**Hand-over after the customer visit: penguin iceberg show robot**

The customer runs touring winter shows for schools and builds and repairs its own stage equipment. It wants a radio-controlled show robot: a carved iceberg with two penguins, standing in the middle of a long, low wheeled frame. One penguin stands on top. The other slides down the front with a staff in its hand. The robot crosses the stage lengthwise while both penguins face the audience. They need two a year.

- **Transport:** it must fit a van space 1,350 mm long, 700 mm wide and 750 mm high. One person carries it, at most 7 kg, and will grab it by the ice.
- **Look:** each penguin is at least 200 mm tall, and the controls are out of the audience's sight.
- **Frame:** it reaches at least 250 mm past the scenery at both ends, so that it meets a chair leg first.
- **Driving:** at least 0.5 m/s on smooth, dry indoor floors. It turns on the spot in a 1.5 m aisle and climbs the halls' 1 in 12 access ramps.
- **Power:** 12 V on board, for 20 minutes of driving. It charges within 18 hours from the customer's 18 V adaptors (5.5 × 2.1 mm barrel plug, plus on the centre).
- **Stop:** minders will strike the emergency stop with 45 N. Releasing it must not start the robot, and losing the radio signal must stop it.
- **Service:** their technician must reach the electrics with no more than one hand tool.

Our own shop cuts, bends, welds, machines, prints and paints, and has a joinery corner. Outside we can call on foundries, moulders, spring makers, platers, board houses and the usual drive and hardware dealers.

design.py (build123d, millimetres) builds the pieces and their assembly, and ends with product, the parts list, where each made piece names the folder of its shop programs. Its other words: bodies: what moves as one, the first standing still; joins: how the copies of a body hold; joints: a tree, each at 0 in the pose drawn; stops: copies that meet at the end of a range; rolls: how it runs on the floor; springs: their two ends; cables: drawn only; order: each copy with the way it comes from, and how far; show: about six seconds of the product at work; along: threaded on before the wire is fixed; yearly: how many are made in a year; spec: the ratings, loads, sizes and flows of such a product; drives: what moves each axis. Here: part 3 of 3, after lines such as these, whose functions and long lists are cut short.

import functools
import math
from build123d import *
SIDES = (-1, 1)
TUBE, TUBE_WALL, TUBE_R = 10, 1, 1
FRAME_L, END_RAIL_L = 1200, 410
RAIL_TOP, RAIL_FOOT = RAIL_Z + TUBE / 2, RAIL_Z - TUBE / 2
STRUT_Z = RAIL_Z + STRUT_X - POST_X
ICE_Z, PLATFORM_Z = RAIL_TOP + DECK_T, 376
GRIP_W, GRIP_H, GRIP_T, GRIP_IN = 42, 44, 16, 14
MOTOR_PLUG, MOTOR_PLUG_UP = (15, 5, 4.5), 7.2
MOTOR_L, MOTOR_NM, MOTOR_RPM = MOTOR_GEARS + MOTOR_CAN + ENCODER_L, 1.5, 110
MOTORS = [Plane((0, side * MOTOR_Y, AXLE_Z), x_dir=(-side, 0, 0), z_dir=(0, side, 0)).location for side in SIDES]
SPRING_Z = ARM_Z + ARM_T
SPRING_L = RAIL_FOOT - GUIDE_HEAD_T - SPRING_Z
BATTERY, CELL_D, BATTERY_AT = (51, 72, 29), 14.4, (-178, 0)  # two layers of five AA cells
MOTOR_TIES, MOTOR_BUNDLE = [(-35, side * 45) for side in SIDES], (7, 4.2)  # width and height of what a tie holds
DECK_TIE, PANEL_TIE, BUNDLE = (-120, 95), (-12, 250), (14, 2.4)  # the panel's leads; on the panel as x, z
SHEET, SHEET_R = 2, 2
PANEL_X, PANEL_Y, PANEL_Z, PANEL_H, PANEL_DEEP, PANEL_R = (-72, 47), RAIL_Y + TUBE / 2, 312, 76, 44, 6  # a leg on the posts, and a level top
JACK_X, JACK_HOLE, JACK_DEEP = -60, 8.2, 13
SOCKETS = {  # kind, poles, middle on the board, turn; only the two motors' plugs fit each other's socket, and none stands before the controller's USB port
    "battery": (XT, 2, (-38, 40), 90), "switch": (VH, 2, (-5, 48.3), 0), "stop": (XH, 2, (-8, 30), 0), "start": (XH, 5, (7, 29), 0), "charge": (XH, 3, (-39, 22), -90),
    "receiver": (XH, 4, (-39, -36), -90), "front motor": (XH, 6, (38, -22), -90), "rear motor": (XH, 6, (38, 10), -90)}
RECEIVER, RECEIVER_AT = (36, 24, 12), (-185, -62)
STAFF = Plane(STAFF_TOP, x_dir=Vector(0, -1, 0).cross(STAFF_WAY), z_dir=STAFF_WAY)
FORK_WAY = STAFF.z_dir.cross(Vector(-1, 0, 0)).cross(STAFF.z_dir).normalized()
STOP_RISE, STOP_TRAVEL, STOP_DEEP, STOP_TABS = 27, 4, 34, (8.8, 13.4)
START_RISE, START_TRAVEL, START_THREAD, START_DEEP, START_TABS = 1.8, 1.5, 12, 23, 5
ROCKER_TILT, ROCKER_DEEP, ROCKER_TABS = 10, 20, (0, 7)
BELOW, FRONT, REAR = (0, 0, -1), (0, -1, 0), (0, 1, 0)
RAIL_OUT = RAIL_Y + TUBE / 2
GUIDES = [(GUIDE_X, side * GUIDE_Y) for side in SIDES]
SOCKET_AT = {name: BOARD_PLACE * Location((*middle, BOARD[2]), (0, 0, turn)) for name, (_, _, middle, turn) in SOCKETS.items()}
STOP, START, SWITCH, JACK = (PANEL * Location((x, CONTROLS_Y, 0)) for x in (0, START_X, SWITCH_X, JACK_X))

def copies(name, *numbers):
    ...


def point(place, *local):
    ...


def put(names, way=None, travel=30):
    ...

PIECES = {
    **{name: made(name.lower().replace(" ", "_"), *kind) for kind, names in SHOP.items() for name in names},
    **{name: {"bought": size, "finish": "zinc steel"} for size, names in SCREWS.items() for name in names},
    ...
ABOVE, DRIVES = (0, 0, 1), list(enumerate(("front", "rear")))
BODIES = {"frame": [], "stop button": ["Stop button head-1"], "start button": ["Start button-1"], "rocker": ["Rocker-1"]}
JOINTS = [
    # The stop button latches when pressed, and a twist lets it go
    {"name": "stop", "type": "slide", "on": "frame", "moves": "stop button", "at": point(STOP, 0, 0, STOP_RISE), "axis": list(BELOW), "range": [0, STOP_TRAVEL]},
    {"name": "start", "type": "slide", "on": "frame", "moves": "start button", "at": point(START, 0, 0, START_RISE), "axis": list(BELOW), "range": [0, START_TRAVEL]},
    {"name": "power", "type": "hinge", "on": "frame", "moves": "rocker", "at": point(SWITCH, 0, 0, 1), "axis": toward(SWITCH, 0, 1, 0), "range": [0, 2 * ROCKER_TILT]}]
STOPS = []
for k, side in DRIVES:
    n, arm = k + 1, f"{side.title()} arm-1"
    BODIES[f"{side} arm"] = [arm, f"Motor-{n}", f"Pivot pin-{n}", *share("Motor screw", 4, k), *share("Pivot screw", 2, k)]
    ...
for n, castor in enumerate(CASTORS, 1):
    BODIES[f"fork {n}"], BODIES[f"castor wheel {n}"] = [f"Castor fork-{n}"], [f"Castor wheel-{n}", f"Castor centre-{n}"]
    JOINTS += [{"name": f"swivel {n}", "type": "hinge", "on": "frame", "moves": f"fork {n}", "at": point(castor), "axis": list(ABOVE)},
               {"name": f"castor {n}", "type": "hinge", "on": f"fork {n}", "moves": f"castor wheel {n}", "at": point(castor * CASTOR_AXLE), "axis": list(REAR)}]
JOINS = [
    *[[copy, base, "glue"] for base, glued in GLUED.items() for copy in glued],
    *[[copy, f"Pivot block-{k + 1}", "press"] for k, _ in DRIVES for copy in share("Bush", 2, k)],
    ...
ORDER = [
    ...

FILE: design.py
    {"group": "peak", "steps": [put("Peak plate-1"), put(copies("Peg", 3, 4), ABOVE), put(copies("Peg screw", 1, 2), BELOW), put("Crag-1", ABOVE)]},
    {"put": ["@peak"], "path": [[0, 0, 40], [0, 200, 0]]}, put(copies("Peak screw", 1, 2), ABOVE),
    {"group": "staff", "steps": [put("Staff-1"), put("Collar-1", -STAFF.z_dir, 100), put("Magnet-2", -STAFF.z_dir)]},
    {"put": ["@staff"], "path": [list(STAFF.z_dir * (GRIP_IN + 2)), list(FORK_WAY * 60)]},
]


def entry(name, pole=0):
    """Where a lead goes down into its plug."""
    kind, poles, *_ = SOCKETS[name]
    return ["frame", point(SOCKET_AT[name], pole * (poles - 1) * kind["pitch"] / 2, 0, kind["plug"]), list(BELOW)]


def cable(d, finish, *through):
    return {"d": d, "finish": finish, "through": [[body_, list(place), list(way)] for body_, place, way in through]}


def tied(x, y, bundle, way):
    """Along the deck under a cable tie, heading that way in y."""
    return [("frame", (x, y + way * along, ICE_Z + bundle[1] / 2), (0, way, 0)) for along in (-4, 3)]


def off_panel(name, start, lane, pole):
    """From a terminal to the panel's tie, down behind the left strut, under the rear rail and the iceberg's base, and up on to the deck."""
    (x, z), (deck_x, deck_y), end = PANEL_TIE, DECK_TIE, entry(name, pole)
    behind, under = RAIL_OUT + TUBE + 8, RAIL_FOOT - 4
    return [("frame", start, BELOW), *[("frame", (x + lane, PANEL_Y + SHEET + BUNDLE[1] / 2, z + up), BELOW) for up in (4, -4)],
            ("frame", (x + lane - 20, behind, STRUT_Z + 10), (-0.6, 0, -1)), ("frame", (deck_x + lane, behind, RAIL_TOP + 4), BELOW),
            *[("frame", (deck_x + lane, y, low), FRONT) for y, low in ((RAIL_OUT, under - TUBE), (deck_y + 45, under))], *tied(deck_x + lane, deck_y, BUNDLE, -1),
            ("frame", (end[1][0] + (deck_x + lane - end[1][0]) / 3, end[1][1] + 16, end[1][2] + 20), FRONT), end]


def leads():
    """Every lead and its way"""
    for pole, colour in ((1, "red plastic"), (-1, "black plastic")):
        x, y, z = entry("battery", pole)[1]
        yield cable(2, colour, ("frame", (BATTERY_AT[0] + BATTERY[0] / 2, BATTERY_AT[1] + CELL_D + 2 * pole, ICE_Z + 1.5 * CELL_D), (1, 0, 0)),
                    ("frame", (x - 10, y - 14, z + 8), (0.3, 0.6, 1)), entry("battery", pole))
        for name, d, start, lane in (("charge", 1.4, point(JACK, 2 * pole, 0, -JACK_DEEP), -4.9),
                                     ("switch", 2, point(SWITCH, ROCKER_TABS[pole > 0], 0, -ROCKER_DEEP), -1.4),
                                     ("stop", 1.4, point(STOP, STOP_TABS[0] / 2, pole * STOP_TABS[1] / 2, -STOP_DEEP), 2.1),
                                     ("start", 1.4, point(START, pole * START_TABS / 2, 0, -START_DEEP), 4.9)):
            yield cable(d, colour, *off_panel(name, start, lane + pole * d / 2, pole))
    for (k, side), way in zip(DRIVES, SIDES):  # each in a slack bend from the motor's tail up to the deck
        (x, y), end = MOTOR_TIES[k], entry(f"{side} motor")
        yield cable(4, "grey plastic", (f"{side} arm", point(MOTORS[k], 0, MOTOR_PLUG_UP, -MOTOR_L - MOTOR_PLUG[2]), (0, -way, 0)),
                    ("frame", (-5, 3 * way, ICE_Z), (-0.3, 0, 1)), ("frame", (-20, 18 * way, ICE_Z + 14), (-0.7, way, 0)), *tied(x, y, MOTOR_BUNDLE, way),
                    ("frame", (x, y + 20 * way, ICE_Z + 24), ABOVE), ("frame", (x - 10, y - 4 * way, end[1][2] + 26), (-0.4, -way, 0)), end)
    x, y, z = entry("receiver")[1]
    yield cable(3, "grey plastic", ("frame", (RECEIVER_AT[0] + RECEIVER[0] / 2, RECEIVER_AT[1], ICE_Z + RECEIVER[2] / 2), (1, 0, 0)),
                ("frame", (x - 22, y - 24, z), (0.2, 0.2, 1)), ("frame", (x - 10, y - 11, z + 16), (1, 1, 0)), entry("receiver"))


product = {
    "name": "Penguin iceberg wheeled robot",
    "yearly": 2,
    "pieces": PIECES,
    "bodies": BODIES,
    "joins": JOINS,
    "joints": JOINTS,
    "stops": STOPS,
    "springs": [{"copy": f"Spring-{k + 1}", "from": [f"{side} arm", [*GUIDES[k], SPRING_Z]], "to": ["frame", [*GUIDES[k], SPRING_Z + SPRING_L]]} for k, side in DRIVES],
    "rolls": {"along": [1, 0, 0], "wheels": [*[[f"{side} wheel", f"Tyre-{k + 1}"] for k, side in DRIVES], *[[f"castor {n}", f"Castor wheel-{n}"] for n in range(1, 5)]]},
    "drives": [{"joint": f"{side} wheel", "by": [f"Motor-{k + 1}", f"Motor shaft-{k + 1}"], "rated": MOTOR_NM, "peak": MOTOR_NM, "speed": 6 * MOTOR_RPM} for k, side in DRIVES],
    # Rails: 12 V from the battery over an XT30 plug, through the 5 A fuse and the main switch; from there through one pole of the 8 A relay
    #   to both bridges, 4 A, and through a resettable 0.5 A fuse to the stop circuit and the regulator; 5 V, 0.1 A, for controller, encoders and receiver.
    # Each motor and its encoder: a DRV8871 bridge, limited to 2 A by its own resistor, and two inputs of the controller, over a six-core cable and an XH plug.
    # Main switch: two 1 mm2 leads and a VH plug. Receiver: two inputs of the controller, over a four-core cable and an XH plug.
    # Stop button: two leads and an XH plug. It drops the relay, and apart from that shuts the gates before both bridges.
    # Start button: two leads and an XH plug. Only it picks the relay up again, which then holds by its second pole.
    # Charging jack, for an 18 V adaptor, with plus and the red lead on its centre pin: two leads and an XH plug, to a 0.18 A trickle charger with fuse and blocking diode, ahead of the main switch.
    "cables": list(leads()),
    "order": ORDER,
    "show": [{"move": {"roll": 500}, "seconds": 2}, {"move": {"roll": -500}, "seconds": 3}, {"move": {"roll": 0}, "seconds": 1.5}],
    "spec": {"grams": 5100, "volts": 12, "size": [FRAME_L, None, None],
             "loads": [*[{"on": f"Wheel centre-{k + 1}", "newtons": 28, "way": list(ABOVE)} for k, _ in DRIVES], {"on": "Stop button head-1", "newtons": 45, "way": list(BELOW)}]},
}
